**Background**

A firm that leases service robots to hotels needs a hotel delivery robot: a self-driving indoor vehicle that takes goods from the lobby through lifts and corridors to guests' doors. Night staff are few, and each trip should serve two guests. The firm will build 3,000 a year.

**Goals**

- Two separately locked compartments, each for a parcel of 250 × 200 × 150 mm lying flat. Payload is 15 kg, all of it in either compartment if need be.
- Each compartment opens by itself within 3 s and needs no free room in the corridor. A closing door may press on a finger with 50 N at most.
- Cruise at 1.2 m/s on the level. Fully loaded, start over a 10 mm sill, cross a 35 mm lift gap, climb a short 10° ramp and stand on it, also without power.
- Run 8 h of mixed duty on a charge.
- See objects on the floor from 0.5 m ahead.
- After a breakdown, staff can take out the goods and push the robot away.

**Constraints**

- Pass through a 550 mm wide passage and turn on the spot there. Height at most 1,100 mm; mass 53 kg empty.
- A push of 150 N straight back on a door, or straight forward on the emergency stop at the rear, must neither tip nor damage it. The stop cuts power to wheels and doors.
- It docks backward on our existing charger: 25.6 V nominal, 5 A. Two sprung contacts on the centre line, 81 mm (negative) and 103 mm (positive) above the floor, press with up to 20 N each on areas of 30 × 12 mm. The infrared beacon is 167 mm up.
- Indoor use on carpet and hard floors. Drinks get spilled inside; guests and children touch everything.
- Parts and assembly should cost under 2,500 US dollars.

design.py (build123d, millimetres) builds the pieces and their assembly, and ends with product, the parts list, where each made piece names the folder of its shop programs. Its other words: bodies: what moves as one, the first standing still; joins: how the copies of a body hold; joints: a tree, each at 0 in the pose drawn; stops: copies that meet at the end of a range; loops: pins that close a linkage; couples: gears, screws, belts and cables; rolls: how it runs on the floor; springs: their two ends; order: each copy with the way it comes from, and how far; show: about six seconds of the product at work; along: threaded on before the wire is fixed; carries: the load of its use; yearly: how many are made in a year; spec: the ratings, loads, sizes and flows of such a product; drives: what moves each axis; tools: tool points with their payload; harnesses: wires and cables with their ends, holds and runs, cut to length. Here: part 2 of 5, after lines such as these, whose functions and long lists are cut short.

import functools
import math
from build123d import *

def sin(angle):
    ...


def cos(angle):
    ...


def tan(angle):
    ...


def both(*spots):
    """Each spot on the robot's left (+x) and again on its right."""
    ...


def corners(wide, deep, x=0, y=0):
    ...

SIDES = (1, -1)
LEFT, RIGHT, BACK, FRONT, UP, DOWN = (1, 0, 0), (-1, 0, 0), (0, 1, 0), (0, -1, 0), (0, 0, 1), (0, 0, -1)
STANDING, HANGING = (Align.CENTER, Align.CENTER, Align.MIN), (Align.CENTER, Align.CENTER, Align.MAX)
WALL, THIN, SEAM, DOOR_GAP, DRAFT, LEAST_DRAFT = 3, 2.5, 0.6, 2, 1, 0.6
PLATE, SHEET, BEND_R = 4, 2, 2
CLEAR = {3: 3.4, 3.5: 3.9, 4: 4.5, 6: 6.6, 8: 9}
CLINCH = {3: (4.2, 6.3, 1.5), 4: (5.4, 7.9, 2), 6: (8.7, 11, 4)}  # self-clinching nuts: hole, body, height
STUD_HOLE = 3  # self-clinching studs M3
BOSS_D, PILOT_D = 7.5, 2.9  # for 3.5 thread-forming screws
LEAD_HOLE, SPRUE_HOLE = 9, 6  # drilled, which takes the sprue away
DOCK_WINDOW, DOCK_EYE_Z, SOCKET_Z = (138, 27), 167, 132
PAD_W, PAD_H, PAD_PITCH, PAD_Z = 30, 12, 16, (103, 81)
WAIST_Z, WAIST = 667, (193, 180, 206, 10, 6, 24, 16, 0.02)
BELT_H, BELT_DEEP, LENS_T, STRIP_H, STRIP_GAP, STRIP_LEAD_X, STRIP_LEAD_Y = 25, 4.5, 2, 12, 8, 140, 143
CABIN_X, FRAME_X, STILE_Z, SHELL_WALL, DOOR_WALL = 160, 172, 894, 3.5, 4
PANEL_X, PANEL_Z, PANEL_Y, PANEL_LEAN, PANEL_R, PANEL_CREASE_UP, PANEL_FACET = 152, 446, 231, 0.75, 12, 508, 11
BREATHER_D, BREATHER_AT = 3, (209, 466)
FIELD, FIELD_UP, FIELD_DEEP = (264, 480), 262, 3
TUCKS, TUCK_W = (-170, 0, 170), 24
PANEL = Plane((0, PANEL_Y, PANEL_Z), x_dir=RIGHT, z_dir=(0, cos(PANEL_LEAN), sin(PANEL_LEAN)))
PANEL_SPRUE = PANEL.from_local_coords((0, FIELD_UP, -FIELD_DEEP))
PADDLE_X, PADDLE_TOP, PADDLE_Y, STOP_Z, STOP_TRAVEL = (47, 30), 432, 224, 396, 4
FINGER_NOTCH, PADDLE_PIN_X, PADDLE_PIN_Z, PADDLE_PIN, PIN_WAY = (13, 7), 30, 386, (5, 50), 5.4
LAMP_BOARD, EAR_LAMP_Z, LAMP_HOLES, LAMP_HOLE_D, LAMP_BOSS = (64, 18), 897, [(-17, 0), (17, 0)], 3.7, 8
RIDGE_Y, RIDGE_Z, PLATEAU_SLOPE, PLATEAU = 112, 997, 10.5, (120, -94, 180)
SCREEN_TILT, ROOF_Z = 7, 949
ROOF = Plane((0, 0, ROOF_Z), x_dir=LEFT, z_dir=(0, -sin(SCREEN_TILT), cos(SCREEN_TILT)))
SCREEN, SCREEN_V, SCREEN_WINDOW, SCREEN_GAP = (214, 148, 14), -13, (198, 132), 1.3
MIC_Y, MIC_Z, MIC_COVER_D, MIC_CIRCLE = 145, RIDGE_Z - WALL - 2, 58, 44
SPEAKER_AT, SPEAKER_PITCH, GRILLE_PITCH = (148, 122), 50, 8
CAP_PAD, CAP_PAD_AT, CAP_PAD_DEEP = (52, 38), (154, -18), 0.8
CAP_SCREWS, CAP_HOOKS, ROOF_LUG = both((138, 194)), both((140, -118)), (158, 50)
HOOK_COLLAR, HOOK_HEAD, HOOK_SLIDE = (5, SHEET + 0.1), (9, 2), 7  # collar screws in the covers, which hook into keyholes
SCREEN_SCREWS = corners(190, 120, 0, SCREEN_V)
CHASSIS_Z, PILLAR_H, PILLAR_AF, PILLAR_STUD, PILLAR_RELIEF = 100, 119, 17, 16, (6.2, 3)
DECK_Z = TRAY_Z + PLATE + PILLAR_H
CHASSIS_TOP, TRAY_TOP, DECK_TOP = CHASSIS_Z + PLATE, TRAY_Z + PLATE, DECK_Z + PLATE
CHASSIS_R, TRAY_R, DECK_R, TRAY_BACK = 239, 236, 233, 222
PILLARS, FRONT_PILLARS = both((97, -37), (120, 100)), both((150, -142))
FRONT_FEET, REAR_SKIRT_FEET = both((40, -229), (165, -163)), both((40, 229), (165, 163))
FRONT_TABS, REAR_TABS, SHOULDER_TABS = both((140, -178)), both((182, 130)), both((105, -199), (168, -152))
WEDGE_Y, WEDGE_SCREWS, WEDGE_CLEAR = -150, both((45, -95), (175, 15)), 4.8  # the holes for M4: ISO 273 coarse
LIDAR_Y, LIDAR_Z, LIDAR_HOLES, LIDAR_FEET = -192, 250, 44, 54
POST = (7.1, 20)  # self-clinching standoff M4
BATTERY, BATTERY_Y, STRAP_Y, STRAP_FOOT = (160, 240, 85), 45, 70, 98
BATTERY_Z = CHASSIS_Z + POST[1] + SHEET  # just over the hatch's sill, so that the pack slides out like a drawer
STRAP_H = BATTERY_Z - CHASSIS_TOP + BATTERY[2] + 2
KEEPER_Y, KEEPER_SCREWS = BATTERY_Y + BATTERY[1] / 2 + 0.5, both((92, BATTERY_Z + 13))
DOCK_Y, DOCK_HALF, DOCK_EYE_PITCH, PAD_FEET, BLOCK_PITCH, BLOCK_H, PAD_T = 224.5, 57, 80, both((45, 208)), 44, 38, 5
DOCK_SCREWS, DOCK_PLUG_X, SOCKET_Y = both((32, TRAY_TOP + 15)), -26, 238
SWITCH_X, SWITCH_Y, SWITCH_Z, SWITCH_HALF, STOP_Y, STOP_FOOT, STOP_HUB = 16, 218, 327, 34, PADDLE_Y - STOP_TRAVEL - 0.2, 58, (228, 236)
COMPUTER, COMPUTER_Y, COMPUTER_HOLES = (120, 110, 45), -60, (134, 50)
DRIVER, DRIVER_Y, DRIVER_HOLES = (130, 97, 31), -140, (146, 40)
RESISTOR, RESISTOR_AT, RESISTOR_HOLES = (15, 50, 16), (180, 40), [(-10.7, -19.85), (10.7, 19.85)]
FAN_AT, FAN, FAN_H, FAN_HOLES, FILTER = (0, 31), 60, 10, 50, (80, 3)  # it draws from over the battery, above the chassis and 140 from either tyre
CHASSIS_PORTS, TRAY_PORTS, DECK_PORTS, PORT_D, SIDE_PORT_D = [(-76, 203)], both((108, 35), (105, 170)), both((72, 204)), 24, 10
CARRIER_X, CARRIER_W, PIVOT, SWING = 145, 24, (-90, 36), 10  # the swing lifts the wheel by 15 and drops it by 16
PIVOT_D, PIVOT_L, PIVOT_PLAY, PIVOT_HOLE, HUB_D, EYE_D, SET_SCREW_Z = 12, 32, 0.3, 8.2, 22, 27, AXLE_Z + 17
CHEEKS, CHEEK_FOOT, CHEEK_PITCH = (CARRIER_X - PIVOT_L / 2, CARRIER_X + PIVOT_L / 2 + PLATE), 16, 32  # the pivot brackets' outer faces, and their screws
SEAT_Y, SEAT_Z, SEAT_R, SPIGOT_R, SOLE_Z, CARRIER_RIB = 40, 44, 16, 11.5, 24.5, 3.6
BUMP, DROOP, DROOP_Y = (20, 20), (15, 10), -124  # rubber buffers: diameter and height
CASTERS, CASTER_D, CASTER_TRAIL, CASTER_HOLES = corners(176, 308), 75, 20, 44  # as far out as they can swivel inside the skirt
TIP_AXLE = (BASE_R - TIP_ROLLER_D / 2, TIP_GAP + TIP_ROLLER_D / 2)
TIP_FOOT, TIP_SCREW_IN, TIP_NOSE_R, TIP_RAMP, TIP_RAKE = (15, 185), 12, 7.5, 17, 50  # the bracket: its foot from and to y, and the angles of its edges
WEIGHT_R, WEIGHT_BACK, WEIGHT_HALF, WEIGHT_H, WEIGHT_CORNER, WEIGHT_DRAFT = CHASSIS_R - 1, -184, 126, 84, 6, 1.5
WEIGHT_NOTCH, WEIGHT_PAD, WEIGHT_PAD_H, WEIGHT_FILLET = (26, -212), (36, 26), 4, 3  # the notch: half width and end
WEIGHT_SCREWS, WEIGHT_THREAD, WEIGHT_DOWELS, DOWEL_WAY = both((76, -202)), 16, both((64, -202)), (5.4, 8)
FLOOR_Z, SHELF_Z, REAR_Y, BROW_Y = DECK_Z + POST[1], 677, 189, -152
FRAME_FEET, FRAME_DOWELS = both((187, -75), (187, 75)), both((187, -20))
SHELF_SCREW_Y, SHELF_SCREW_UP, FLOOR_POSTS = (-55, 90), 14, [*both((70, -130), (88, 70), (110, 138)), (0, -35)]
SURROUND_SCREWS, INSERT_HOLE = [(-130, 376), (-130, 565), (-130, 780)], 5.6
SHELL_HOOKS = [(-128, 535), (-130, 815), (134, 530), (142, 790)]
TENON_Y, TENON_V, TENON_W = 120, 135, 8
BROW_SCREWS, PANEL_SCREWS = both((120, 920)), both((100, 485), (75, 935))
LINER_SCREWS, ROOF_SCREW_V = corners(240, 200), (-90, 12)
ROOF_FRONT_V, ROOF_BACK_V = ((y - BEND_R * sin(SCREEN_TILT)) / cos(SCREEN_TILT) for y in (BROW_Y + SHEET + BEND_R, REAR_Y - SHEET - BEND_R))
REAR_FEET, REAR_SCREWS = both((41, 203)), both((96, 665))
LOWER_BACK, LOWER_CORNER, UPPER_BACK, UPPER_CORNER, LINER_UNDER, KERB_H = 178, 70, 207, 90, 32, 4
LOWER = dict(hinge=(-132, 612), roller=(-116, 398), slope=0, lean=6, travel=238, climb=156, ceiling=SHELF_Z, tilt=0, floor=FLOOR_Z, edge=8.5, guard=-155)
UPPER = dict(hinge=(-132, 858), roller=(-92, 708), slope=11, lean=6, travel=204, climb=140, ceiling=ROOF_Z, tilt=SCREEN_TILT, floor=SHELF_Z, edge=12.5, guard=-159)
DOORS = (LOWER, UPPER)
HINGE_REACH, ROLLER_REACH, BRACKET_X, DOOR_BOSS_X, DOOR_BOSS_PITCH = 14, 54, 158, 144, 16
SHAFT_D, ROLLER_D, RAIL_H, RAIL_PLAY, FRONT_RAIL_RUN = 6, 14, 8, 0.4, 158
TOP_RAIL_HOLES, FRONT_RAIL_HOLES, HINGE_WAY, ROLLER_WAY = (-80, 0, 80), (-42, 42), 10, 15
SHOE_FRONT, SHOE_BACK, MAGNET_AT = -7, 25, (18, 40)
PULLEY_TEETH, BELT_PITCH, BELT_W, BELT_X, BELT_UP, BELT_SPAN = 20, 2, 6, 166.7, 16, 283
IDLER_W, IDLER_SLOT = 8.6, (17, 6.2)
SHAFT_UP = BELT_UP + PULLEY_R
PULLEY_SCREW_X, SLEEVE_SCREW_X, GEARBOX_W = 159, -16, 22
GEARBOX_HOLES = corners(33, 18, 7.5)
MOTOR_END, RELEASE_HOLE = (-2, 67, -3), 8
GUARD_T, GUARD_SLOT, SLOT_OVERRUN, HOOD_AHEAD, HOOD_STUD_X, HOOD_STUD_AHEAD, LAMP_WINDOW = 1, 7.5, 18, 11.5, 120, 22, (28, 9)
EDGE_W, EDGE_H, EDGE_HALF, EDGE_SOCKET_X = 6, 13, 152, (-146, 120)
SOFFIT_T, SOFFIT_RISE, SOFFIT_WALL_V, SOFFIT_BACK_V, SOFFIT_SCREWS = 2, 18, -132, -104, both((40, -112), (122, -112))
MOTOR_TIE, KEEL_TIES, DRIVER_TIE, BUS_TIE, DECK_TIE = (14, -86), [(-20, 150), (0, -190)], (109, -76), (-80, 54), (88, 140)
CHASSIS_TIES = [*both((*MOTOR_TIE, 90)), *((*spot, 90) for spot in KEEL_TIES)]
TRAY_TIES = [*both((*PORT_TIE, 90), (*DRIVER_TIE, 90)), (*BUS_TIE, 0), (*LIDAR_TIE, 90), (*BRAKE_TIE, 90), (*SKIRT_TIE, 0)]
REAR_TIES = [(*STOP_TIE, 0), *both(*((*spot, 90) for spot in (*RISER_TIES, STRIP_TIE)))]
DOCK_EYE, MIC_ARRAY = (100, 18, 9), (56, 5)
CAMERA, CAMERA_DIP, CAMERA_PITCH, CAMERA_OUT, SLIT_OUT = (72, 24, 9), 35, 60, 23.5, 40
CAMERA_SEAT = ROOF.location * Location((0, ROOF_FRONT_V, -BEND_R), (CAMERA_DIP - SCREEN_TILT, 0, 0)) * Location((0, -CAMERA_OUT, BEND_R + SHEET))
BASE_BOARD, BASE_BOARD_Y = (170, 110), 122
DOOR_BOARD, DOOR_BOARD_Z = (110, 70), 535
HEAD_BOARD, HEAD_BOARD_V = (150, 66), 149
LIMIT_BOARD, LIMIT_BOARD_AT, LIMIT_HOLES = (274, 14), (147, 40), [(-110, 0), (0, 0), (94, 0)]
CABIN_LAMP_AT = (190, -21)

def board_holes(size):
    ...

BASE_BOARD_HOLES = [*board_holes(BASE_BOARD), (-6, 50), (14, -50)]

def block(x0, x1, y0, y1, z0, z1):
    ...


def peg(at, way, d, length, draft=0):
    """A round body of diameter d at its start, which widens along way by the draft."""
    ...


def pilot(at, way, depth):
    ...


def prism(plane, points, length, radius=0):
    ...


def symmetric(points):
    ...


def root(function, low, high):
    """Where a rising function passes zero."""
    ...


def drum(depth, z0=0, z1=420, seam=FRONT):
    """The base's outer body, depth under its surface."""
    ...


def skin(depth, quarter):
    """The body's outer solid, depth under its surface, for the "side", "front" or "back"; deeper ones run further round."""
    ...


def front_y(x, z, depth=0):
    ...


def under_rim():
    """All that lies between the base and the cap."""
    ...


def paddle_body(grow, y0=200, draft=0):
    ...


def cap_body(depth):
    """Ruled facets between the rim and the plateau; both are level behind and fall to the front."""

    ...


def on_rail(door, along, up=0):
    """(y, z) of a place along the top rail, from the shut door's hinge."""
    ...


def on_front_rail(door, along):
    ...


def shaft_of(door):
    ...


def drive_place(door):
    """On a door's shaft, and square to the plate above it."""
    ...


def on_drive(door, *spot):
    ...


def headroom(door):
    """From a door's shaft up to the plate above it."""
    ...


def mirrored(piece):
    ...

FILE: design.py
def panel_body(depth):
    """The raised back: a drafted box behind a leaning face, with a sunk field, and a facet that runs in to the cap."""
    with BuildPart() as body:
        with BuildSketch(Plane((0, 170, 0), x_dir=RIGHT, z_dir=BACK)) as outline:
            Polygon(*symmetric([(PANEL_X - depth, PANEL_Z + depth), (PANEL_X - depth, 1040)]), align=None)
            fillet(outline.vertices(), PANEL_R - depth)
        extrude(amount=70, taper=DRAFT)
        split(bisect_by=PANEL.offset(-depth), keep=Keep.BOTTOM)
        split(bisect_by=Plane(PANEL.location * Location((0, PANEL_CREASE_UP, 0), (PANEL_LEAN - PANEL_FACET, 0, 0))).offset(-depth), keep=Keep.BOTTOM)
        fillet(body.edges().filter_by(Axis.X).sort_by_distance((0, PANEL_Y, PANEL_Z + PANEL_CREASE_UP))[0], 2 * PANEL_R - depth)
        fillet(body.edges().filter_by(Axis.X).sort_by(Axis.Y)[-1], 5 - depth)
        with BuildSketch(PANEL.offset(-FIELD_DEEP - depth)):
            with Locations((0, FIELD_UP)):
                RectangleRounded(FIELD[0] + depth, FIELD[1] + depth, 4)
        extrude(amount=6, taper=-40, mode=Mode.SUBTRACT)
    return body.part


def panel_wells(grow):
    """The wells in which the back panel's screws sit, under its sheet"""
    return [peg((x, REAR_Y + THIN - grow, z), BACK, 10 + 2 * grow, 45, DRAFT) for x, z in PANEL_SCREWS]


def tuck_pockets():
    """Cored from inside; they leave the lips under which the sheet's tabs are tucked"""
    with BuildPart() as pockets:
        with BuildSketch(PANEL.offset(-FIELD_DEEP - 4)):
            with Locations(*both(*((FIELD[0] / 2 + 3, FIELD_UP + v) for v in TUCKS))):
                Rectangle(8, TUCK_W + 4)
        extrude(amount=5.3, taper=3)
    return pockets.solids()


def make_back_panel(drilled=True):
    with BuildPart() as panel:
        add(panel_body(0) & under_rim())
        add([panel_body(WALL), skin(5, "back"), *tuck_pockets()], mode=Mode.SUBTRACT)
        add([well & panel_body(1) for well in panel_wells(THIN)])
        add([*panel_wells(0), *(peg((x, 180, z), BACK, CLEAR[4], 20) for x, z in PANEL_SCREWS)], mode=Mode.SUBTRACT)
        add([peg(on_drive(door, *MOTOR_END), BACK, RELEASE_HOLE, 20, DRAFT) for door in DOORS], mode=Mode.SUBTRACT)  # a key winds a dead door open
        if drilled:
            add([peg(PANEL_SPRUE + Vector(BACK), FRONT, SPRUE_HOLE, 6), peg((-200, *BREATHER_AT), LEFT, BREATHER_D, 400)], mode=Mode.SUBTRACT)
    return panel.part


def make_back_sheet():
    """It is bowed to go in or out, and hides the panel's screws."""
    u, top = FIELD[0] / 2 - 1, FIELD[1] / 2 - 1
    tabs = [spot for v in TUCKS for spot in ((u, v - TUCK_W / 2), (u + 4.5, v - TUCK_W / 2 + 3), (u + 4.5, v + TUCK_W / 2 - 3), (u, v + TUCK_W / 2))]
    with BuildPart() as sheet:
        with BuildSketch() as outline:
            Polygon(*symmetric([(u, -top), *tabs, (u, top)]), align=None)
            fillet(outline.vertices(), 3)
        extrude(amount=1, dir=UP)
    return sheet.part


def paddle_notch():
    return prism(Plane.XY.offset(PADDLE_TOP - 4), symmetric([(FINGER_NOTCH[0] + 1, PADDLE_Y - 5), (FINGER_NOTCH[0] - 2, STOP_HUB[1])]), 6, 3)


def make_stop_paddle():
    """Two pins guide it. A finger hooks behind its face, through the notch in its top, to pull it back."""
    mouth, floor = STOP_HUB
    pins = both((PADDLE_PIN_X, PADDLE_Y, PADDLE_PIN_Z))
    with BuildPart() as paddle:
        add(paddle_body(0, PADDLE_Y, DRAFT) & drum(-7, z1=460))
        fillet(paddle.faces().sort_by(Axis.Y)[-1].edges(), 3)
        hub = peg((0, mouth, STOP_Z), BACK, 13, 30, DRAFT) - peg((0, PADDLE_Y, STOP_Z), BACK, 9.2, 40, -DRAFT)
        bosses = [peg(at, BACK, 8.5, 30, LEAST_DRAFT) - peg(at, BACK, 4.4, 40, -LEAST_DRAFT) for at in pins]  # they land on the bracket
        add((paddle_body(-THIN, PADDLE_Y - 1, DRAFT) & drum(THIN - 7, z1=460)) - [hub, *bosses], mode=Mode.SUBTRACT)
        add(peg((0, mouth, STOP_Z), BACK, 10.25, floor - mouth, -LEAST_DRAFT), mode=Mode.SUBTRACT)
        add([peg(at, BACK, PADDLE_PIN[0] + 0.3, floor - PADDLE_Y, -LEAST_DRAFT) for at in pins], mode=Mode.SUBTRACT)
        add(paddle_notch(), mode=Mode.SUBTRACT)
    return paddle.part


def make_screen_gasket():
    """Foam 2 thick, which the cap squeezes by 35%"""
    with BuildPart() as gasket:
        with BuildSketch():
            RectangleRounded(SCREEN_WINDOW[0] + 8, SCREEN_WINDOW[1] + 8, 7)
            RectangleRounded(*SCREEN_WINDOW, 3, mode=Mode.SUBTRACT)
        extrude(amount=2)
    return gasket.part


def screen_well(grow):
    """The well over the screen, in the roof's frame."""
    with BuildPart() as well:
        with BuildSketch(Plane.XY.offset(SHEET + SCREEN[2] + SCREEN_GAP)):
            with Locations((0, SCREEN_V)):
                RectangleRounded(SCREEN_WINDOW[0] + 2 * grow, SCREEN_WINDOW[1] + 2 * grow, 3 + grow)
        extrude(amount=20, taper=-20)
    return well.part


def make_cap(drilled=True):
    """Built in the roof's frame, which is also its mould's."""
    local = ROOF.to_local_coords
    mic = local(Vector(0, MIC_Y, RIDGE_Z - 1))
    with BuildPart() as cap:
        add(local(cap_body(0)))
        bosses = [peg((x, v, SHEET), UP, BOSS_D, 40, LEAST_DRAFT) - pilot((x, v, SHEET), UP, 40) for x, v in CAP_SCREWS + CAP_HOOKS]
        add(local(cap_body(WALL)) - [screen_well(THIN), *bosses], mode=Mode.SUBTRACT)
        add([boss.split(Plane.XY.offset(14), keep=Keep.BOTTOM) for boss in bosses])  # they reach down past the rim to the roof
        with BuildSketch(mode=Mode.PRIVATE) as pad:
            with Locations(CAP_PAD_AT):
                RectangleRounded(*CAP_PAD, 3)
        sunk = extrude(Plane.XY.offset(20) * pad.sketch, amount=30, mode=Mode.PRIVATE)
        add([sunk - local(cap_body(CAP_PAD_DEEP)), screen_well(0), local(peg((0, MIC_Y, RIDGE_Z - 1), UP, MIC_COVER_D + 0.4, 3, 15))], mode=Mode.SUBTRACT)
        with BuildSketch():
            with Locations(*both(SPEAKER_AT)):
                with GridLocations(GRILLE_PITCH, GRILLE_PITCH, 5, 5):
                    Circle(1.75)
            with Locations((0, mic.Y)):
                with PolarLocations(MIC_CIRCLE / 2, 6):
                    Circle(3)
                if drilled:
                    Circle(SPRUE_HOLE / 2)
        extrude(amount=50, mode=Mode.SUBTRACT)
    return cap.part


def make_mic_cover():
    with BuildPart() as cover:
        with BuildSketch(Plane.XZ):
            Polygon((0, 0), (MIC_COVER_D / 2, 0), (MIC_COVER_D / 2, 1.6), (MIC_COVER_D / 2 - 0.5, 4), (MIC_COVER_D / 2 - 2, 4), (MIC_COVER_D / 2 - 5, THIN), (0, THIN), align=None)
        revolve(axis=Axis.Z)
        with PolarLocations(MIC_CIRCLE / 2, 6):
            Hole(0.75)
    return cover.part


def make_mic_gasket():
    """Foam with adhesive on both faces: it carries the array, and leads each port to its own microphone"""
    with BuildPart() as gasket:
        with BuildSketch():
            Circle(MIC_ARRAY[0] / 2)
            with PolarLocations(MIC_CIRCLE / 2, 6):
                Circle(3, mode=Mode.SUBTRACT)
        extrude(amount=2)
    return gasket.part


def liner_body(floor_z, back, radius, grow):
    """A cabin's room, grown by so much on its floor and walls."""
    with BuildPart() as body:
        with BuildSketch(Plane.XY.offset(floor_z + SHEET + THIN - grow)) as plan:
            Polygon(*symmetric([(CABIN_X + grow, -300), (CABIN_X + grow, back + grow)]), align=None)
            fillet(plan.vertices().group_by(Axis.Y)[-1], radius + grow)
        extrude(amount=280, taper=-DRAFT)
        fillet(body.edges().group_by(Axis.Z)[0], 4 + grow)
    return body.part


def liner_trim(door, low, grow=0):
    """What a liner leaves free for the door's rails, in front and above."""
    (y, z), lean = door["roller"], tan(door["lean"])
    knee = root(lambda along: (spot := on_rail(door, along, -LINER_UNDER - grow))[0] - y - 13 - grow - (spot[1] - z) * lean, -50, 150)
    edge = [(y + 13 + grow + (low - z) * lean, low), on_rail(door, knee, -LINER_UNDER - grow), on_rail(door, 450, -LINER_UNDER - grow)]
    return prism(Plane.YZ.offset(-220), [(-340, low), *edge, (edge[-1][0], 1100), (-340, 1100)], 440)


def on_edge(door, x, behind=0):
    """A place on a liner's floor, under the middle of its sensing edge or so far behind it."""
    top = door["floor"] + SHEET + THIN
    return x, front_y(x, top + EDGE_H, door["edge"] + behind), top


def edge_socket(door):
    return on_edge(door, EDGE_SOCKET_X[door is UPPER])


def liner_kerb(door, floor_z):
    """A ridge round the open front of a liner's floor, from wall to wall, which keeps a spill in the tub and backs the sensing edge."""
    top, half = floor_z + SHEET + THIN, CABIN_X - 6.5
    back = door["roller"][0] + 22

    def outline(grow, z):
        left, *between, right = ((x, on_edge(door, x, EDGE_W / 2)[1] + 2 - grow, z) for x in (half + grow, *range(140, -141, -35), -half - grow))
        front = Edge.make_spline([left, *between, right])
        return Wire([front, *Wire.make_polygon([right, (right[0], back + 9 - 5 * grow, z), (left[0], back + 9 - 5 * grow, z), left], close=False).edges()])

    with BuildPart() as kerb:
        add(Solid.make_loft([outline(1.2, top - 1), outline(0.8, top + KERB_H)], ruled=True))
        add(Solid.make_loft([outline(-1.2, top - 1), outline(-0.8, top + KERB_H)], ruled=True), mode=Mode.SUBTRACT)
        with BuildSketch(Plane.XY.offset(top - 1)):
            with Locations(*both((half + 3.6, back))):
                Rectangle(7.2, 2.4)
        extrude(amount=KERB_H + 1, taper=4)
    return kerb.part


def liner(door, floor_z, back, radius):
    """A tub whose walls end behind the front rails and under the top rails"""
    gap = WALL + 5 * (door is UPPER) + 1
    with BuildPart() as tub:
        add(liner_body(floor_z, back, radius, THIN) - liner_body(floor_z, back, radius, 0))
        floor = block(-CABIN_X + 5, CABIN_X - 5, -320, 0, floor_z, floor_z + 6) & skin(gap, "front")
        add(liner_trim(door, floor_z - 20) - floor - block(-CABIN_X + 5, CABIN_X - 5, -140, 0, floor_z, floor_z + 6), mode=Mode.SUBTRACT)
        with BuildSketch(Plane(edge_socket(door))):  # for the sensing edge's plug
            with Locations((0, -5)):
                SlotCenterToCenter(10, EDGE_W + 0.5, rotation=90)
        extrude(amount=-THIN, mode=Mode.SUBTRACT)
        add(liner_kerb(door, floor_z))
        with Locations(*((x, y, floor_z + SHEET + THIN) for x, y in LINER_SCREWS)):
            CounterSinkHole(CLEAR[3] / 2, 3.36, 3, 90)
    return tub.part


def make_lower_liner():
    return liner(LOWER, FLOOR_Z, LOWER_BACK, LOWER_CORNER)


def make_upper_liner():
    return liner(UPPER, SHELF_Z, UPPER_BACK, UPPER_CORNER)


# ---------------------------------------------------------------- sheet metal


def flange(start, out, up, width, reach, angle=90, thick=SHEET, radius=BEND_R):
    """A bend and its leaf. start: the middle of the bend's beginning, on its inside; reach: to the leaf's end, from the inside face."""
    with BuildPart() as bent:
        with BuildSketch(Plane(start, x_dir=out, z_dir=Vector(out).cross(Vector(up)))):
            with BuildLine():
                inner, outer = (CenterArc((0, radius), r, -90, angle) for r in (radius, radius + thick))
                leaf = Vector(cos(angle), sin(angle)) * (reach - radius)
                Polyline(inner @ 1, inner @ 1 + leaf, outer @ 1 + leaf, outer @ 1)
                Line(inner @ 0, outer @ 0)
            make_face()
        extrude(amount=width / 2, both=True)
    return bent.part


def punch(spots, d):
    """Round holes in the sketch that is being drawn."""
    with Locations(*spots):
        Circle(d / 2, mode=Mode.SUBTRACT)


def window(u0, u1, v0, v1, radius):
    with Locations(((u0 + u1) / 2, (v0 + v1) / 2)):
        RectangleRounded(abs(u1 - u0), abs(v1 - v0), radius, mode=Mode.SUBTRACT)


def tie_bridges(spots):
    """Two slots with a bridge between them for a cable tie; the angle is the cable's."""
    for u, v, angle in spots:
        with Locations(Location((u, v, 0), angle)):
            with Locations((0, -5), (0, 5)):
                SlotOverall(9, 4.5, mode=Mode.SUBTRACT)


def keyholes(spots, way):
    """Each has its wide end that way along the sketch's Y."""
    with Locations(*((u, v + way * HOOK_SLIDE / 2) for u, v in spots)):
        SlotCenterToCenter(HOOK_SLIDE, HOOK_COLLAR[0] + 0.4, rotation=90, mode=Mode.SUBTRACT)
    punch([(u, v + way * HOOK_SLIDE) for u, v in spots], HOOK_HEAD[0] + 1)


def tenon(v):
    """The corners of a tongue with a pointed end, from a plate's edge through the frame."""
    half = [(FRAME_X - SHEET - BEND_R, TENON_W / 2), (FRAME_X + SHEET, TENON_W / 2), (FRAME_X + SHEET + 2, TENON_W / 2 - 2)]
    return [*((x, v - across) for x, across in half), *((x, v + across) for x, across in reversed(half))]


def foot_screws(half, back=0):
    """The two screws in the foot of an angle whose back is at that y."""
    return both((half - 8, back - 13))


ANGLE_SCREWS, SWITCH_SCREWS, STOP_SCREWS = foot_screws(DOCK_HALF, DOCK_Y - SHEET), foot_screws(SWITCH_HALF, SWITCH_Y), both((STOP_FOOT, STOP_Z))
BLOCK_SCREWS = both((BLOCK_PITCH / 2, sum(PAD_Z) / 2))
CASTER_SCREWS = [spot for x, y in CASTERS for spot in corners(CASTER_HOLES, CASTER_HOLES, x, y)]
CHEEK_SCREWS = both(*((x - CHEEK_FOOT, PIVOT[0] + s * CHEEK_PITCH / 2) for x in CHEEKS for s in SIDES))
BUMP_BUFFERS, DROOP_BUFFERS = both((CARRIER_X, SEAT_Y)), both((CARRIER_X, DROOP_Y))
TIP_SCREWS = [(CHEEK_FOOT - PLATE / 2, y) for y in (TIP_FOOT[0] + TIP_SCREW_IN, sum(TIP_FOOT) / 2, TIP_FOOT[1] - TIP_SCREW_IN)]
TIP_DOWELS = [(x, (y + next_y) / 2) for (x, y), (_, next_y) in zip(TIP_SCREWS, TIP_SCREWS[1:])]
CHASSIS_NUTS = CASTER_SCREWS + CHEEK_SCREWS + BUMP_BUFFERS + TIP_SCREWS
RESISTOR_SCREWS = [(RESISTOR_AT[0] + x, RESISTOR_AT[1] + y) for x, y in RESISTOR_HOLES]
BATTERY_SCREWS = both((90, -66), (90, 140))
BASE_BOARD_SCREWS = [(x, y + BASE_BOARD_Y) for x, y in BASE_BOARD_HOLES]
DOOR_BOARD_SCREWS = [(x, z + DOOR_BOARD_Z) for x, z in board_holes(DOOR_BOARD)]
HEAD_BOARD_SCREWS = [(x, v + HEAD_BOARD_V) for x, v in board_holes(HEAD_BOARD)]
SPEAKER_SCREWS = both(*((SPEAKER_AT[0], SPEAKER_AT[1] + s * SPEAKER_PITCH / 2) for s in SIDES))


def make_chassis():
    with BuildPart() as plate:
        with BuildSketch() as outline:
            Circle(CHASSIS_R)
            for s in SIDES:  # for the tyre, and for the axle as it rises
                window(s * CHEEKS[1], s * 260, -98, 88, 8)
                window(s * 104, s * 180, -32, 12, 8)
            fillet([v for v in outline.vertices() if abs(v.X) > 200], 5)
            window(-26, 26, -175, -99, 14)
            window(-31, 31, 190, 260, 6)
            punch(PILLARS + FRONT_PILLARS + WEIGHT_SCREWS, CLEAR[8])
            punch(CHASSIS_NUTS, CLINCH[6][0])
            punch(WEIGHT_DOWELS + TIP_DOWELS, 5)
            punch(BATTERY_SCREWS, POST[0])
            punch([*FRONT_FEET, *REAR_SKIRT_FEET, *PAD_FEET, *DROOP_BUFFERS, *both((STRAP_FOOT, STRAP_Y))], 4)
            punch(FRONT_TABS + REAR_TABS, 12)  # the driver's way to the skirts' upper screws
            punch(CHASSIS_PORTS, PORT_D + 4)
            tie_bridges(CHASSIS_TIES)
        extrude(amount=PLATE)
    return plate.part


def make_tray():
    with BuildPart() as plate:
        with BuildSketch():
            Circle(TRAY_R)
            window(-150, 150, TRAY_BACK, 260, 2)
            punch(PILLARS + FRONT_PILLARS, CLEAR[8])
            punch(TRAY_PORTS, PORT_D + 4)
            punch([FAN_AT], FAN - 6)
            punch([*corners(*COMPUTER_HOLES, 0, COMPUTER_Y), *corners(*DRIVER_HOLES, 0, DRIVER_Y), *corners(FAN_HOLES, FAN_HOLES, *FAN_AT)], 4)
            punch([*both((LIDAR_FEET, LIDAR_Y)), *FRONT_TABS, *REAR_TABS, *ANGLE_SCREWS], 4)
            punch(RESISTOR_SCREWS, 3)
            punch(BASE_BOARD_SCREWS, 4.2)
            tie_bridges(TRAY_TIES)
        extrude(amount=PLATE)
    return plate.part


def make_deck():
    """It roofs the electrics: its only openings are the grommets behind the cabins and two slots for a cable tie."""
    with BuildPart() as plate:
        with BuildSketch():
            Circle(DECK_R)
            punch(PILLARS, CLEAR[8])
            punch(FRAME_FEET, CLINCH[6][0])
            punch(FRAME_DOWELS, 5)
            punch(DECK_PORTS, PORT_D + 4)
            punch([*WEDGE_SCREWS, *SHOULDER_TABS, *REAR_FEET, *SWITCH_SCREWS], 4)
            punch(FLOOR_POSTS, POST[0])
            tie_bridges([(*DECK_TIE, 90)])
        extrude(amount=PLATE)
    return plate.part


def make_pivot_bracket():
    """Two hang under the chassis for each carrier, and its bolt draws them onto the sleeve; the origin is the bolt's hole, on the outer face."""
    top, half = CHASSIS_Z - PIVOT[1], CHEEK_PITCH / 2 + 8
    knee = top - 2 * PLATE
    with BuildPart() as bracket:
        with BuildSketch(Plane.YZ) as outline:
            Polygon(*symmetric([(10, -11), (15, 24), (half, knee - 12), (half, knee)]), align=None)
            fillet([v for v in outline.vertices() if v.Y < knee - 1], 9)
            punch([(0, 0)], PIVOT_HOLE)
        extrude(amount=PLATE, dir=RIGHT)
        add(flange((-PLATE, 0, knee), UP, RIGHT, 2 * half, CHEEK_FOOT + 5, thick=PLATE, radius=PLATE))
        add([peg((-CHEEK_FOOT, s * CHEEK_PITCH / 2, top), DOWN, CLEAR[6], PLATE) for s in SIDES], mode=Mode.SUBTRACT)
    return bracket.part


def make_anti_tip_bracket():
    """A fin between the rear casters, whose long foot stiffens the chassis. Its lower edge is a ramp that lifts the rollers onto a sill."""
    front, back = TIP_FOOT
    knee = CHASSIS_Z - 2 * PLATE
    with BuildPart() as bracket:
        with BuildSketch(Plane.YZ) as outline:
            with BuildLine():
                nose = CenterArc(TIP_AXLE, TIP_NOSE_R, -90 - TIP_RAMP, 180 + TIP_RAMP - TIP_RAKE)
                low, high = nose @ 0, nose @ 1
                Polyline(high, (back, high.Y + (high.X - back) * tan(TIP_RAKE)), (back, knee), (front, knee), (front, low.Y + (low.X - front) * tan(TIP_RAMP)), low)
            make_face()
            fillet([v for v in outline.vertices() if v.X < back + 1 and v.Y < knee - 1], 3)
            punch([TIP_AXLE], CLEAR[6])
        extrude(amount=PLATE / 2, both=True)
        add(flange((PLATE / 2, sum(TIP_FOOT) / 2, knee), UP, LEFT, back - front, CHEEK_FOOT + 5, thick=PLATE, radius=PLATE))
        add([peg((x, y, CHASSIS_Z), DOWN, CLEAR[6], PLATE) for x, y in TIP_SCREWS], mode=Mode.SUBTRACT)
        add([peg((x, y, CHASSIS_Z), DOWN, *DOWEL_WAY) for x, y in TIP_DOWELS], mode=Mode.SUBTRACT)
    return bracket.part


def hat(inside, high, wide, foot_x):
    """A strip over something, with a foot to each side; the feet stand on z = 0."""
    with BuildPart() as strip:
        add(block(BEND_R - inside / 2, inside / 2 - BEND_R, -wide / 2, wide / 2, high, high + SHEET))
        for s in SIDES:
            add(flange((s * (inside / 2 - BEND_R), 0, high), (s, 0, 0), DOWN, wide, high - SHEET - BEND_R))
            add(flange((s * (inside / 2 + SHEET), 0, SHEET + BEND_R), DOWN, (s, 0, 0), wide, foot_x + 7 - inside / 2 - SHEET))
            add(peg((s * foot_x, 0, 0), UP, CLEAR[4], SHEET), mode=Mode.SUBTRACT)
    return strip.part

def make_lidar_mount():
    with BuildPart() as mount:
        add(hat(76, LIDAR_Z - TRAY_TOP - SHEET, 58, LIDAR_FEET))
        with GridLocations(LIDAR_HOLES, LIDAR_HOLES, 2, 2):
            Hole(CLEAR[3] / 2)
    return mount.part


def make_battery_strap():
    return hat(BATTERY[0] + 8, STRAP_H, 26, STRAP_FOOT)


def make_battery_pad():
    with BuildPart() as pad:
        with BuildSketch():
            RectangleRounded(140, 24, 3)
        extrude(amount=3)
    return pad.part


def make_battery_tray():
    half_x, half_y, back = BATTERY[0] / 2 + 1 - BEND_R, BATTERY[1] / 2 + 0.5 - BEND_R, KEEPER_Y - SHEET - BEND_R
    with BuildPart() as tray:
        with BuildSketch() as outline:
            Polygon(*symmetric([(98, BATTERY_Y - half_y), (98, -59), (half_x, -59), (half_x, 130), (104, 130), (104, back)]), align=None)
            fillet(outline.vertices(), 2)
            punch(BATTERY_SCREWS, CLEAR[4])
        extrude(amount=SHEET, dir=UP)
        add([flange((s * half_x, 0, SHEET), (s, 0, 0), UP, 108, 25) for s in SIDES])
        add(flange((0, BATTERY_Y - half_y, SHEET), FRONT, UP, 120, 12))
        for x, z in KEEPER_SCREWS:
            add(flange((x, back, SHEET), BACK, UP, 18, 21))
            add(peg((x, back, z - BATTERY_Z + SHEET), BACK, CLINCH[4][0], 10), mode=Mode.SUBTRACT)
    return tray.part


def make_pad_bracket():
    knee_z = CHASSIS_TOP + SHEET + BEND_R
    with BuildPart() as bracket:
        with BuildSketch(Plane.XZ.offset(-DOCK_Y)) as outline:
            Polygon(*symmetric([(29, 66), (29, knee_z + 4), (33, knee_z + 4), (33, knee_z), (57, knee_z), (57, BATTERY_Z - 1)]), align=None)
            fillet([v for v in outline.vertices() if abs(v.Y - knee_z) > 1], 1.5)
            window(-15, 15, PAD_Z[1] - 8, PAD_Z[0] + 8, 3)
            punch(BLOCK_SCREWS, CLINCH[3][0])
        extrude(amount=SHEET, dir=FRONT)
        for x, y in PAD_FEET:
            add(flange((x, DOCK_Y - SHEET, knee_z), DOWN, FRONT, 24, 22))
            add(peg((x, y, CHASSIS_TOP), UP, CLEAR[4], SHEET), mode=Mode.SUBTRACT)
    return bracket.part


def upright(half, high):
    """An angle whose back lies on y = 0 and whose foot points forward."""
    with BuildPart() as angle:
        with BuildSketch(Plane.XZ) as outline:
            Polygon(*symmetric([(half, SHEET + BEND_R), (half, high)]), align=None)
            fillet(outline.vertices().group_by(Axis.Y)[-1], 5)
        extrude(amount=SHEET, dir=FRONT)
        add(flange((0, -SHEET, SHEET + BEND_R), DOWN, FRONT, 2 * half, 18))
        add([peg((x, y, 0), UP, CLEAR[4], SHEET) for x, y in foot_screws(half)], mode=Mode.SUBTRACT)
    return angle.part


def make_battery_keeper():
    with BuildPart() as keeper:
        with BuildSketch():
            RectangleRounded(2 * KEEPER_SCREWS[0][0] + 16, 22, 4)
            punch([(x, 0) for x, _ in KEEPER_SCREWS], CLEAR[4])
        extrude(amount=SHEET)
    return keeper.part


def make_dock_angle():
    """Stands on the tray, and carries the dock plate by screws that face the hatch."""
    with BuildPart() as angle:
        add(upright(DOCK_HALF, 24))
        add([peg((x, 0, z - TRAY_TOP), FRONT, CLINCH[4][0], SHEET) for x, z in DOCK_SCREWS], mode=Mode.SUBTRACT)
    return angle.part


def make_dock_plate():
    """Laid aside on its leads when the battery is changed. Its tongue steps out to the hatch, so that fingers reach the plug's ring."""
    knee_z, tongue = DOCK_EYE_Z - 11, 30
    step_z = knee_z - 2 * BEND_R - SHEET
    with BuildPart() as plate:
        with BuildSketch(Plane.XZ.offset(-DOCK_Y)) as outline:
            Polygon(*symmetric([(DOCK_HALF, knee_z), (DOCK_HALF, DOCK_SCREWS[0][1] + 9)]), align=None)
            fillet(outline.vertices(), 5)
            window(DOCK_PLUG_X - 9, DOCK_PLUG_X + 9, DOCK_EYE_Z - 6, DOCK_EYE_Z + 10, 3)
            punch(both((DOCK_EYE_PITCH / 2, DOCK_EYE_Z)), CLEAR[3])
            punch(DOCK_SCREWS, CLEAR[4])
        extrude(amount=SHEET, dir=FRONT)
        add(flange((0, DOCK_Y, knee_z), DOWN, BACK, tongue, SOCKET_Y - SHEET - BEND_R - DOCK_Y))
        add(flange((0, SOCKET_Y - SHEET - BEND_R, step_z + BEND_R), BACK, DOWN, tongue, step_z + BEND_R - SOCKET_Z + 10.5))
        add(peg((0, SOCKET_Y, SOCKET_Z), FRONT, 16.2, SHEET), mode=Mode.SUBTRACT)  # GX16 panel hole
    return plate.part


def make_switch_bracket():
    """Hangs from the deck, with the main switch and the brakes' release."""
    with BuildPart() as bracket:
        add(upright(SWITCH_HALF, DECK_Z - SWITCH_Z + 14))
        with Locations(*both((SWITCH_X, 0, DECK_Z - SWITCH_Z))):
            Box(19.2, 10, 12.9, mode=Mode.SUBTRACT)  # KCD1 panel hole
    return bracket.part


def make_stop_bracket():
    """A bridge on the rear plate. The paddle's pins slide in both, and the paddle lands on it at the end of the switch's travel."""
    with BuildPart() as bracket:
        add(hat(92, STOP_Y - SHEET - REAR_Y, 62, STOP_FOOT))
        Hole(16.2 / 2)  # IEC 60947-5-1 panel hole D16
        with Locations(*both((PADDLE_PIN_X, STOP_Z - PADDLE_PIN_Z))):
            Hole(PIN_WAY / 2)
    return bracket.part


def top_rail_length(door):
    return door["travel"] + SHOE_BACK - SHOE_FRONT


def top_rail_middle(door):
    return SHOE_FRONT + top_rail_length(door) / 2


def rail_screws(door):
    top = [on_rail(door, top_rail_middle(door) + step) for step in TOP_RAIL_HOLES]
    return top + [on_front_rail(door, door["climb"] - FRONT_RAIL_RUN / 2 + step) for step in FRONT_RAIL_HOLES]


def board_posts(door, middle, holes):
    return [on_rail(door, middle[0] + along, middle[1]) for along, _ in holes]


def guard_posts(door):
    return [on_rail(door, along, up) for along, up in ((22, 56), (200, 52), (110, -22), (262, -26))]


def on_roof(x, v, w=SHEET):
    return tuple(ROOF.from_local_coords((x, v, w)))


ROOF_SCREWS = [on_roof(0, v, -7.5)[1:] for v in ROOF_SCREW_V]
SHELF_SCREWS = [(y, z + SHELF_SCREW_UP) for z in (FLOOR_Z, SHELF_Z) for y in SHELF_SCREW_Y]
PLATE_SCREWS, RAIL_SCREWS = SHELF_SCREWS + ROOF_SCREWS, rail_screws(LOWER) + rail_screws(UPPER)
LIMIT_POSTS = [spot for door in DOORS for spot in board_posts(door, LIMIT_BOARD_AT, LIMIT_HOLES)]
LAMP_POSTS = [spot for door in DOORS for spot in board_posts(door, CABIN_LAMP_AT, LAMP_HOLES)]
GUARD_POSTS = guard_posts(LOWER) + guard_posts(UPPER)


@functools.cache
def make_left_frame():
    knee_z = DECK_TOP + SHEET + BEND_R
    front = [on_roof(0, -143)[1:], (-147, 890), (-147, 870), (-142, 862), (-142, 690), (-134, 684), (-134, 650), (-142, 644), (-142, knee_z + 6), (-100, knee_z + 6), (-100, knee_z)]
    back = [(100, knee_z), (100, knee_z + 6), (148, knee_z + 6), (162, 600), (162, 644), (156, 650), on_roof(0, 157)[1:]]
    with BuildPart() as frame:
        with BuildSketch(Plane.YZ.offset(FRAME_X)) as outline:
            Polygon(*front, *back, align=None)
            fillet([v for v in outline.vertices() if v.Y > knee_z + 1], 2)
            window(-65, 115, 415, 495, 15)
            window(-45, 75, 720, 815, 15)
            punch([(STRIP_LEAD_Y, WAIST_Z)], SIDE_PORT_D + 4)
            punch(PLATE_SCREWS + SURROUND_SCREWS, CLEAR[4])
            punch(GUARD_POSTS, CLEAR[3])
            punch([door["hinge"] for door in DOORS], HINGE_WAY)  # a door's four pins go in from outside
            punch([door["roller"] for door in DOORS], ROLLER_WAY)
            with Locations(*((TENON_Y, z + SHEET / 2) for z in (FLOOR_Z, SHELF_Z)), Location((*on_roof(0, TENON_V, SHEET / 2)[1:], 0), SCREEN_TILT)):
                Rectangle(TENON_W + 0.3, SHEET + 0.3, mode=Mode.SUBTRACT)  # the plates' tenons find the frame
            punch(RAIL_SCREWS, CLINCH[3][0])
            with Locations(*(Location((*on_rail(door, 1.5, SHAFT_UP), 0), door["slope"]) for door in DOORS)):
                RectangleRounded(*IDLER_SLOT, 1, mode=Mode.SUBTRACT)  # the idler's T-nut slides here to tension the belt
            punch([on_rail(door, BELT_SPAN, SHAFT_UP) for door in DOORS], 9.99)  # press seat of an MF106 bearing
            punch(LIMIT_POSTS + LAMP_POSTS, 4.2)
            keyholes(SHELL_HOOKS, 1)
        extrude(amount=SHEET, dir=LEFT)
        add(flange((FRAME_X + SHEET, 0, knee_z), DOWN, LEFT, 200, 24))
        add([peg((x, y, DECK_TOP), UP, CLEAR[6], SHEET) for x, y in FRAME_FEET[:2]], mode=Mode.SUBTRACT)
        add(peg((*FRAME_DOWELS[0], DECK_TOP), UP, 5.4, SHEET), mode=Mode.SUBTRACT)
    return frame.part


def make_right_frame():
    return mirrored(make_left_frame())


def cabin_plate(z, front, back, lip_front):
    """A plate under a liner, with its sides turned up between the frames."""
    half = FRAME_X - SHEET - BEND_R
    with BuildPart() as plate:
        with BuildSketch(Plane.XY.offset(z)) as outline:
            Polygon(*symmetric([*front, (half, -108), *tenon(TENON_Y), (half, 128), *back]), align=None)
            fillet([v for v in outline.vertices() if abs(v.Y - TENON_Y) > TENON_W / 2 + 1], 3)
            punch([(0, 0)], 20)  # room for the liner's sprue mark
            punch(LINER_SCREWS, CLINCH[3][0])
        extrude(amount=SHEET, dir=UP)
        add([flange((s * half, (lip_front + 110) / 2, z + SHEET), (s, 0, 0), UP, 110 - lip_front, 20) for s in SIDES])
        add([peg((-200, y, z + SHELF_SCREW_UP), LEFT, CLINCH[4][0], 400) for y in SHELF_SCREW_Y], mode=Mode.SUBTRACT)
    return plate.part


def make_floor_plate():
    return cabin_plate(FLOOR_Z, [(70, -212), (150, -165)], [(130, 165)], -100)


def motor_tab(y, z, underside):
    """The notch, and the tab bent down out of it, which carries a door's gearmotor on its shaft at (y, z)."""
    start, reach = GEARBOX_W / 2 - BEND_R, underside - z + 15
    with BuildPart() as notch:
        with BuildSketch(Plane.XY.offset(underside)):
            Polygon((start - 3, y - 19), (start + reach + 6, y - 19), (start + reach + 6, 250), (start - 3, 250), (start - 3, y + 30), (start, y + 30), (start, y - 15), (start - 3, y - 15), align=None)
        extrude(amount=SHEET, dir=UP)
    with BuildPart() as tab:
        add(flange((start, y + 7.5, underside), LEFT, DOWN, 45, reach))
        add([peg((0, y, z), LEFT, 12, 20), *(peg((0, y + a, z + b), LEFT, CLEAR[3], 20) for a, b in GEARBOX_HOLES)], mode=Mode.SUBTRACT)
    return notch.part, tab.part


def hood_studs(door):
    return [on_drive(door, s * HOOD_STUD_X, -HOOD_STUD_AHEAD, headroom(door) + SHEET) for s in SIDES]


def make_shelf():
    back = REAR_Y - 2 * SHEET - BEND_R
    notch, tab = motor_tab(*shaft_of(LOWER), SHELF_Z)
    with BuildPart() as shelf:
        add(cabin_plate(SHELF_Z, [(60, -167), (145, -150)], [(150, 160), (112, back)], -80))
        add([notch, *(peg(at, DOWN, STUD_HOLE, SHEET) for at in hood_studs(LOWER))], mode=Mode.SUBTRACT)
        add(tab)
        for x, z in REAR_SCREWS:
            add(flange((x, back, SHELF_Z), BACK, DOWN, 24, 20))
            add(peg((x, back, z), BACK, CLINCH[4][0], 10), mode=Mode.SUBTRACT)
    return shelf.part


def make_roof():
    """Built in its own frame; the tabs for the brow and the back panel hang plumb."""
    local, half, front, back = ROOF.to_local_coords, FRAME_X - SHEET - BEND_R, ROOF_FRONT_V, ROOF_BACK_V
    shaft, (x, v) = local(Vector(0, *shaft_of(UPPER))), CAP_SCREWS[0]
    notch, tab = motor_tab(shaft.Y, shaft.Z, 0)
    with BuildPart() as roof:
        with BuildSketch() as outline:
            Polygon(*symmetric([(half, front), *tenon(TENON_V), (half, 170), (x + 4, v + 7), (x - 7, v + 7), (x - 7, 155), (100, 155), (100, back)]), align=None)
            fillet([corner for corner in outline.vertices() if abs(corner.Y - TENON_V) > TENON_W], 4)
            window(64, 104, -170, -124, 8)  # the camera's lead, over the soffit
            keyholes(CAP_HOOKS, -1)
            punch(CAP_SCREWS, CLEAR[3.5])
            punch(both(ROOF_LUG), 4)
            punch(SCREEN_SCREWS, CLEAR[3])
            punch(SPEAKER_SCREWS + SOFFIT_SCREWS, CLINCH[3][0])
            punch(HEAD_BOARD_SCREWS, 4.2)
        extrude(amount=SHEET, dir=UP)
        add(notch, mode=Mode.SUBTRACT)
        add([tab, *(flange((s * half, -40, 0), (s, 0, 0), DOWN, 130, 14) for s in SIDES)])
        add(flange((0, front, 0), FRONT, DOWN, 76, CAMERA_OUT + 8, CAMERA_DIP - SCREEN_TILT))
        add([flange((x, front, 0), FRONT, DOWN, 16, 16, 90 - SCREEN_TILT) for x, _ in BROW_SCREWS])
        add([flange((x, back, 0), BACK, DOWN, 20, 45, 90 + SCREEN_TILT) for x, _ in PANEL_SCREWS[1::2]])
        holes = [peg((x, BROW_Y - 1, z), BACK, CLEAR[3.5], 4) for x, z in BROW_SCREWS]
        holes += [CAMERA_SEAT * peg((s * CAMERA_PITCH / 2, 0, 1), DOWN, CLEAR[3], 4) for s in SIDES]
        holes += [peg((x, REAR_Y + 1, z), FRONT, CLINCH[4][0], 4) for x, z in PANEL_SCREWS[1::2]]
        holes += [peg((-200, y, z), LEFT, CLINCH[4][0], 400) for y, z in ROOF_SCREWS]
        holes += [peg(at, -ROOF.z_dir, STUD_HOLE, SHEET) for at in hood_studs(UPPER)]
        add([local(hole) for hole in holes], mode=Mode.SUBTRACT)
    return roof.part


def side_guard(door, lamp):
    """Carries a liner's wall on up to the ceiling, over the belt, the board and the wires; its front edge lies behind the stile."""
    back, top = -HOOD_AHEAD - 0.3, headroom(door) - 0.5
    front = [(28, 0), (28, 8), (5, 8), (5, 25), (0, 29)] if door is LOWER else [(0, 0)]  # notched for the waist bar and its leads
    ceiling = [on_drive(door, 0, back, top)[1:], *((door["guard"] + y, door["ceiling"] + door["guard"] * tan(door["tilt"]) - 0.5 - down) for y, down in front)]
    low = 1 - LINER_UNDER
    rear = root(lambda along: Plane(drive_place(door)).to_local_coords(Vector(0, *on_rail(door, along, low))).Y - back, 200, 320)
    with BuildPart() as guard:
        with BuildSketch(Plane.YZ) as outline:
            Polygon((door["guard"], on_rail(door, -30, -13)[1]), on_rail(door, 62, -13), on_rail(door, 62, low), on_rail(door, rear, low), *ceiling, align=None)
            fillet(outline.vertices(), 2)
            with Locations(Location((*door["hinge"], 0), door["slope"])):
                with Locations((door["travel"] / 2, 0)):
                    SlotOverall(door["travel"] + 2 * SLOT_OVERRUN, GUARD_SLOT, mode=Mode.SUBTRACT)  # too narrow for a finger, and the pin stops short of its ends
                with Locations((1.5, SHAFT_UP)):
                    SlotOverall(16, 9, mode=Mode.SUBTRACT)  # the idler's screw
                if lamp:
                    with Locations(CABIN_LAMP_AT):
                        SlotOverall(*LAMP_WINDOW, mode=Mode.SUBTRACT)
            punch(guard_posts(door), 4.2)
        extrude(amount=GUARD_T, dir=LEFT)
    return guard.part


def make_lower_left_guard():
    return side_guard(LOWER, False)


def make_lower_right_guard():
    return side_guard(LOWER, True)


def make_upper_left_guard():
    return side_guard(UPPER, False)


def make_upper_right_guard():
    return side_guard(UPPER, True)


def make_lamp_window():
    with BuildPart() as pane:
        with BuildSketch():
            RectangleRounded(LAMP_WINDOW[0] + 8, LAMP_WINDOW[1] + 8, 2)
        extrude(amount=LENS_T)
    return pane.part


def drive_hood(door, back, radius):
    """Shuts a door's shaft and motor off from the cabin: a wall from the ceiling down, and a ledge over the liner's rim. Built about the shaft."""
    dip, half = door["slope"] - door["tilt"], CABIN_X + GUARD_T
    top, face = headroom(door) - GUARD_T - BEND_R, GUARD_T - HOOD_AHEAD
    low = (0.5 + GUARD_T + BEND_R - LINER_UNDER - SHAFT_UP) / cos(dip) + (face + BEND_R) * tan(dip)
    deep = (back + 5 - on_rail(door, BELT_SPAN, -LINER_UNDER)[0]) / cos(door["slope"])
    with BuildPart() as hood:
        add(flange((0, face, low), DOWN, BACK, 2 * half, deep + 20, 90 + dip, GUARD_T))
        with BuildSketch(Plane(Location((0, 0, 0), (dip, 0, 0)))):
            Polygon(*symmetric([(200, 0), (200, 200)]), align=None)
            window(-CABIN_X - 5, CABIN_X + 5, -200, deep, radius + 5)
        extrude(amount=-80, mode=Mode.SUBTRACT)
        with BuildSketch(Plane.XZ.offset(-face)):
            Polygon(*symmetric([(half, low), (half, top)]), align=None)
            window(-GEARBOX_W / 2 - 1, GEARBOX_W / 2 + 5, -17, 80, 1)  # the gearbox's nose
        extrude(amount=GUARD_T, dir=FRONT)
        for s in SIDES:
            add(flange((s * HOOD_STUD_X, -HOOD_AHEAD, top), UP, FRONT, 30, HOOD_STUD_AHEAD - HOOD_AHEAD + 5, thick=GUARD_T))
            add(peg((s * HOOD_STUD_X, -HOOD_STUD_AHEAD, top), UP, CLEAR[3], 5), mode=Mode.SUBTRACT)
    return hood.part


def make_lower_hood():
    return drive_hood(LOWER, LOWER_BACK, LOWER_CORNER)


def make_upper_hood():
    return drive_hood(UPPER, UPPER_BACK, UPPER_CORNER)


def make_rear_plate():
    knee_z = DECK_TOP + SHEET + BEND_R
    with BuildPart() as plate:
        with BuildSketch(Plane.XZ.offset(-REAR_Y)) as outline:
            Polygon(*symmetric([(30, knee_z + 6), (30, knee_z), (52, knee_z), (52, knee_z + 6), (112, knee_z + 6), (112, SHELF_Z - 3)]), align=None)
            fillet([v for v in outline.vertices() if v.Y > knee_z + 1], 2)
            window(-30, 30, 608, 656, 8)
            punch(REAR_SCREWS, CLEAR[4])
            punch(both((PADDLE_PIN_X, PADDLE_PIN_Z)), PIN_WAY)
            punch(PANEL_SCREWS[::2] + STOP_SCREWS, CLINCH[4][0])
            punch(DOOR_BOARD_SCREWS, 4.2)
            tie_bridges(REAR_TIES)
        extrude(amount=SHEET, dir=FRONT)
        for x, y in REAR_FEET:
            add(flange((x, REAR_Y, knee_z), DOWN, BACK, 22, 21))
            add(peg((x, y, DECK_TOP), UP, CLEAR[4], SHEET), mode=Mode.SUBTRACT)
    return plate.part


def door_bracket(reach):
    """An angle from a door's bosses to its pin; the origin is the pin's hole, on the outer face."""
    with BuildPart() as bracket:
        with BuildSketch(Plane.YZ) as outline:
            knee = SHEET + BEND_R - reach
            Polygon((knee, -13), (knee + 6, -13), (9, -8), (9, 8), (knee + 6, 13), (knee, 13), align=None)
            fillet(outline.vertices().group_by(Axis.X)[-1], 6)
            punch([(0, 0)], 4.2)
        extrude(amount=SHEET, dir=RIGHT)
        add(flange((-SHEET, knee, 0), FRONT, RIGHT, 26, 18))
        add([peg((DOOR_BOSS_X - BRACKET_X, -reach, s * DOOR_BOSS_PITCH / 2), BACK, CLEAR[3.5], SHEET) for s in SIDES], mode=Mode.SUBTRACT)
    return bracket.part


def make_hinge_bracket():
    return door_bracket(HINGE_REACH)


def make_roller_bracket():
    return door_bracket(ROLLER_REACH)


def make_charging_pad():
    with BuildPart() as pad:
        with BuildSketch():
            RectangleRounded(PAD_W, PAD_H, 2)
            punch(both((PAD_PITCH / 2, 0)), 3)
        extrude(amount=PAD_T)
    return pad.part


# ---------------------------------------------------------------- mechanism


def make_pillar():
    with BuildPart() as pillar:
        with BuildSketch():
            RegularPolygon(PILLAR_AF / 2, 6, major_radius=False)
        extrude(amount=PILLAR_H)
        with Locations((0, 0, PILLAR_H)):
            Cylinder(PILLAR_RELIEF[0] / 2, PILLAR_RELIEF[1], align=STANDING)
        with Locations((0, 0, PILLAR_H + PILLAR_RELIEF[1])):
            Cylinder(4, PILLAR_STUD - PILLAR_RELIEF[1], align=STANDING)
        chamfer(pillar.edges().group_by(Axis.Z)[-1], 1)
        Cylinder(4, PILLAR_STUD, align=STANDING, mode=Mode.SUBTRACT)
        Cylinder(3.4, PILLAR_STUD + 4, align=STANDING, mode=Mode.SUBTRACT)
    return pillar.part


def counterweight_casting():
    """Fills the chassis ahead of the front casters' nuts, on two pads that lift it over the skirt's screws. The brakes' plugs hang in its notch."""
    notch_half, notch_end = WEIGHT_NOTCH
    with BuildPart() as casting:
        with BuildSketch(Plane.XY.offset(WEIGHT_PAD_H)) as outline:
            Circle(WEIGHT_R)
            with Locations((0, WEIGHT_BACK)):
                Rectangle(2 * WEIGHT_HALF, WEIGHT_R, align=(Align.CENTER, Align.MAX), mode=Mode.INTERSECT)
            with Locations((0, notch_end)):
                Rectangle(2 * notch_half, WEIGHT_R, align=(Align.CENTER, Align.MIN), mode=Mode.SUBTRACT)
            fillet(outline.vertices(), WEIGHT_CORNER)
        extrude(amount=WEIGHT_H - WEIGHT_PAD_H)
        draft(casting.faces().filter_by(Plane.XY, reverse=True), Plane.XY.offset(WEIGHT_PAD_H), WEIGHT_DRAFT)
        fillet(casting.edges().group_by(Axis.Z)[-1], WEIGHT_FILLET)
        with BuildSketch(Plane.XY.offset(WEIGHT_PAD_H)):
            with Locations(*WEIGHT_SCREWS):
                RectangleRounded(*WEIGHT_PAD, WEIGHT_CORNER)
        extrude(amount=-WEIGHT_PAD_H, taper=WEIGHT_DRAFT)
        underside = casting.faces().filter_by(Plane.XY).group_by(Axis.Z)[1][0]
        fillet([edge for wire in underside.inner_wires() for edge in wire.edges()], WEIGHT_FILLET)
    return casting.part


def make_counterweight():
    with BuildPart() as weight:
        add(counterweight_casting())
        add([peg((x, y, 0), UP, d, deep) for x, y in WEIGHT_SCREWS for d, deep in ((8, WEIGHT_THREAD), (6.8, WEIGHT_THREAD + 4))], mode=Mode.SUBTRACT)
        add([peg((x, y, 0), UP, *DOWEL_WAY) for x, y in WEIGHT_DOWELS], mode=Mode.SUBTRACT)
    return weight.part


def swung(spot, angle):
    """Where a place (y, z) of a carrier goes when it swings up by that angle."""
    y, z = spot[0] - PIVOT[0], spot[1] - PIVOT[1]
    return PIVOT[0] + y * cos(angle) - z * sin(angle), PIVOT[1] + y * sin(angle) + z * cos(angle)
